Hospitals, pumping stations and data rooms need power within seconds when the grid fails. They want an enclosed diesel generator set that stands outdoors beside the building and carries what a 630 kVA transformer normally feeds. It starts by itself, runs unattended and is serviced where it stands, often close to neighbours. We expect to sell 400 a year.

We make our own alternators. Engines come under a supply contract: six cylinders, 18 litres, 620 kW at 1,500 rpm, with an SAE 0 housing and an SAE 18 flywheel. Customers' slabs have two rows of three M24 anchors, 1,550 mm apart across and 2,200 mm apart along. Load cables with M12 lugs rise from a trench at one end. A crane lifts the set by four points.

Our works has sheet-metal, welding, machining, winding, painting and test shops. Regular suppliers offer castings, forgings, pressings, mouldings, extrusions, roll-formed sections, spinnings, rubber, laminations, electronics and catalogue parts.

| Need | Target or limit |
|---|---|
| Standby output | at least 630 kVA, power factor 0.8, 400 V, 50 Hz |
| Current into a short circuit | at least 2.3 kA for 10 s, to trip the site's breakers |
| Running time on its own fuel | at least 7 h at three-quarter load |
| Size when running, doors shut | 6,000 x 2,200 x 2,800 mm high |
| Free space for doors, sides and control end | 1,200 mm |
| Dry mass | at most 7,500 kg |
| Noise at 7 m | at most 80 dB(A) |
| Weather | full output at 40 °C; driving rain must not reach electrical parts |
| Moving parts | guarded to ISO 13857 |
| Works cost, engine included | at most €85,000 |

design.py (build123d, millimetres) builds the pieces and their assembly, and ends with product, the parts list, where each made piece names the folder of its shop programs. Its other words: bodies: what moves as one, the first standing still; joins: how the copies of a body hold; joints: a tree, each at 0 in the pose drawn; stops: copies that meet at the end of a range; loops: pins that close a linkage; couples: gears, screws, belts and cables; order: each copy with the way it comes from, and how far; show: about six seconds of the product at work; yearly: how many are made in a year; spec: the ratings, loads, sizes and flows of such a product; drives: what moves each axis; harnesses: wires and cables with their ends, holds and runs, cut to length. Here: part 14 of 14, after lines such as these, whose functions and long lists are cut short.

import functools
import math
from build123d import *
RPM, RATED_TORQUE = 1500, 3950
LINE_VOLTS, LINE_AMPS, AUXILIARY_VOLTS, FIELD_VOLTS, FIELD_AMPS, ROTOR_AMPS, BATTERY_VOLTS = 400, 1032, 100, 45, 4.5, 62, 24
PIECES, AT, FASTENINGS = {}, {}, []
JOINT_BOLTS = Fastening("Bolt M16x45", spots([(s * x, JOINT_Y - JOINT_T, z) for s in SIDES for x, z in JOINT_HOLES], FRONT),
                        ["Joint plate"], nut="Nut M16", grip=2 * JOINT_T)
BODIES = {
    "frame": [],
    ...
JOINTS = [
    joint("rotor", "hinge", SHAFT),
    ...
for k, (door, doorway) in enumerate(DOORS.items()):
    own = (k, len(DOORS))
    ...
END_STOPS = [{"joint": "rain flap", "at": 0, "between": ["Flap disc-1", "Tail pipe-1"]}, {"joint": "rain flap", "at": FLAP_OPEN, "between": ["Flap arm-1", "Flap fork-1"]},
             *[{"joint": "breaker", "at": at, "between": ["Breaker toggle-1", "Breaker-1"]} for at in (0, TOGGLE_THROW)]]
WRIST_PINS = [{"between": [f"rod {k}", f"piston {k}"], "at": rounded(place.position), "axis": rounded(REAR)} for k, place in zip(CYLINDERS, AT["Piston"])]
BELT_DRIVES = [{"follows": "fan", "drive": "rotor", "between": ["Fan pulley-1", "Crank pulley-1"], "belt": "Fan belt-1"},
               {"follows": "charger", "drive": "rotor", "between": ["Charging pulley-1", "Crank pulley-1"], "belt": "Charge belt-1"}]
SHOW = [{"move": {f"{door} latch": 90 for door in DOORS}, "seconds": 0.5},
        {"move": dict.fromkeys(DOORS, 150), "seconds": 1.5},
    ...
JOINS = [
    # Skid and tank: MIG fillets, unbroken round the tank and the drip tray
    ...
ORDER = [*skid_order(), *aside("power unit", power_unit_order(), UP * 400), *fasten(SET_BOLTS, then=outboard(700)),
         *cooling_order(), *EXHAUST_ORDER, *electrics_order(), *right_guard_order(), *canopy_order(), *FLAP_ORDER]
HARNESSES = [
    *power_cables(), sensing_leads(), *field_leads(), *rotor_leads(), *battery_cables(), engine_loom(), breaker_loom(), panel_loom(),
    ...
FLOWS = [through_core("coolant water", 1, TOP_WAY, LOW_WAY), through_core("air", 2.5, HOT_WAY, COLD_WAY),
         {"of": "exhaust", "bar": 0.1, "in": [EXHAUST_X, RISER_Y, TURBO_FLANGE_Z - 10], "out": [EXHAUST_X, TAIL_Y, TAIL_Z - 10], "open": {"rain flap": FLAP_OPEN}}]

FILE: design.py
product = {
    "name": "Enclosed diesel generator set, 715 kVA",
    "yearly": 400,
    "pieces": PIECES,
    "bodies": BODIES,
    "joins": JOINS,
    "joints": JOINTS,
    "stops": END_STOPS,
    "loops": WRIST_PINS,
    "couples": BELT_DRIVES,
    "drives": [{"joint": "rotor", "by": ["Engine block-1", "Crankshaft-1"], "rated": RATED_TORQUE, "peak": round(1.1 * RATED_TORQUE), "speed": 6 * RPM, "brake": False}],
    "harnesses": HARNESSES,
    "order": ORDER,
    "show": SHOW,
    "spec": {
        "size": [5320, 1920, 2289],
        "grams": 5952000,  # dry: without fuel, oil and coolant
        "volts": LINE_VOLTS, "amps": LINE_AMPS, "hz": 50, "ka": 12, "rpm": RPM, "cooling": "forced air", "ip": "IP23", "use": "outdoor",
        "watts_lost": 30000,  # in the alternator; the engine's heat, which leaves by radiator and exhaust, is not counted
        "loads": [{"joint": "rotor", "newton_metres": RATED_TORQUE}],
        "flows": FLOWS,
        "mates": [["Flywheel housing-1", "SAE housing 0"], ["Adaptor-1", "SAE adaptor 0"], ["Crankshaft-1", "SAE flywheel 18"], ["Flex disc-1", "SAE disc 18"],
                  ["Outgoing bar-2", "bar end 50"], ["Earth bar-1", "bar end 50"], ["Hat rail-1", "DIN rail"], ["Miniature breaker-1", "DIN foot"],
                  ["Stop panel-1", "22 mm hole"], ["Battery-1", "battery post +"]],
    },
}
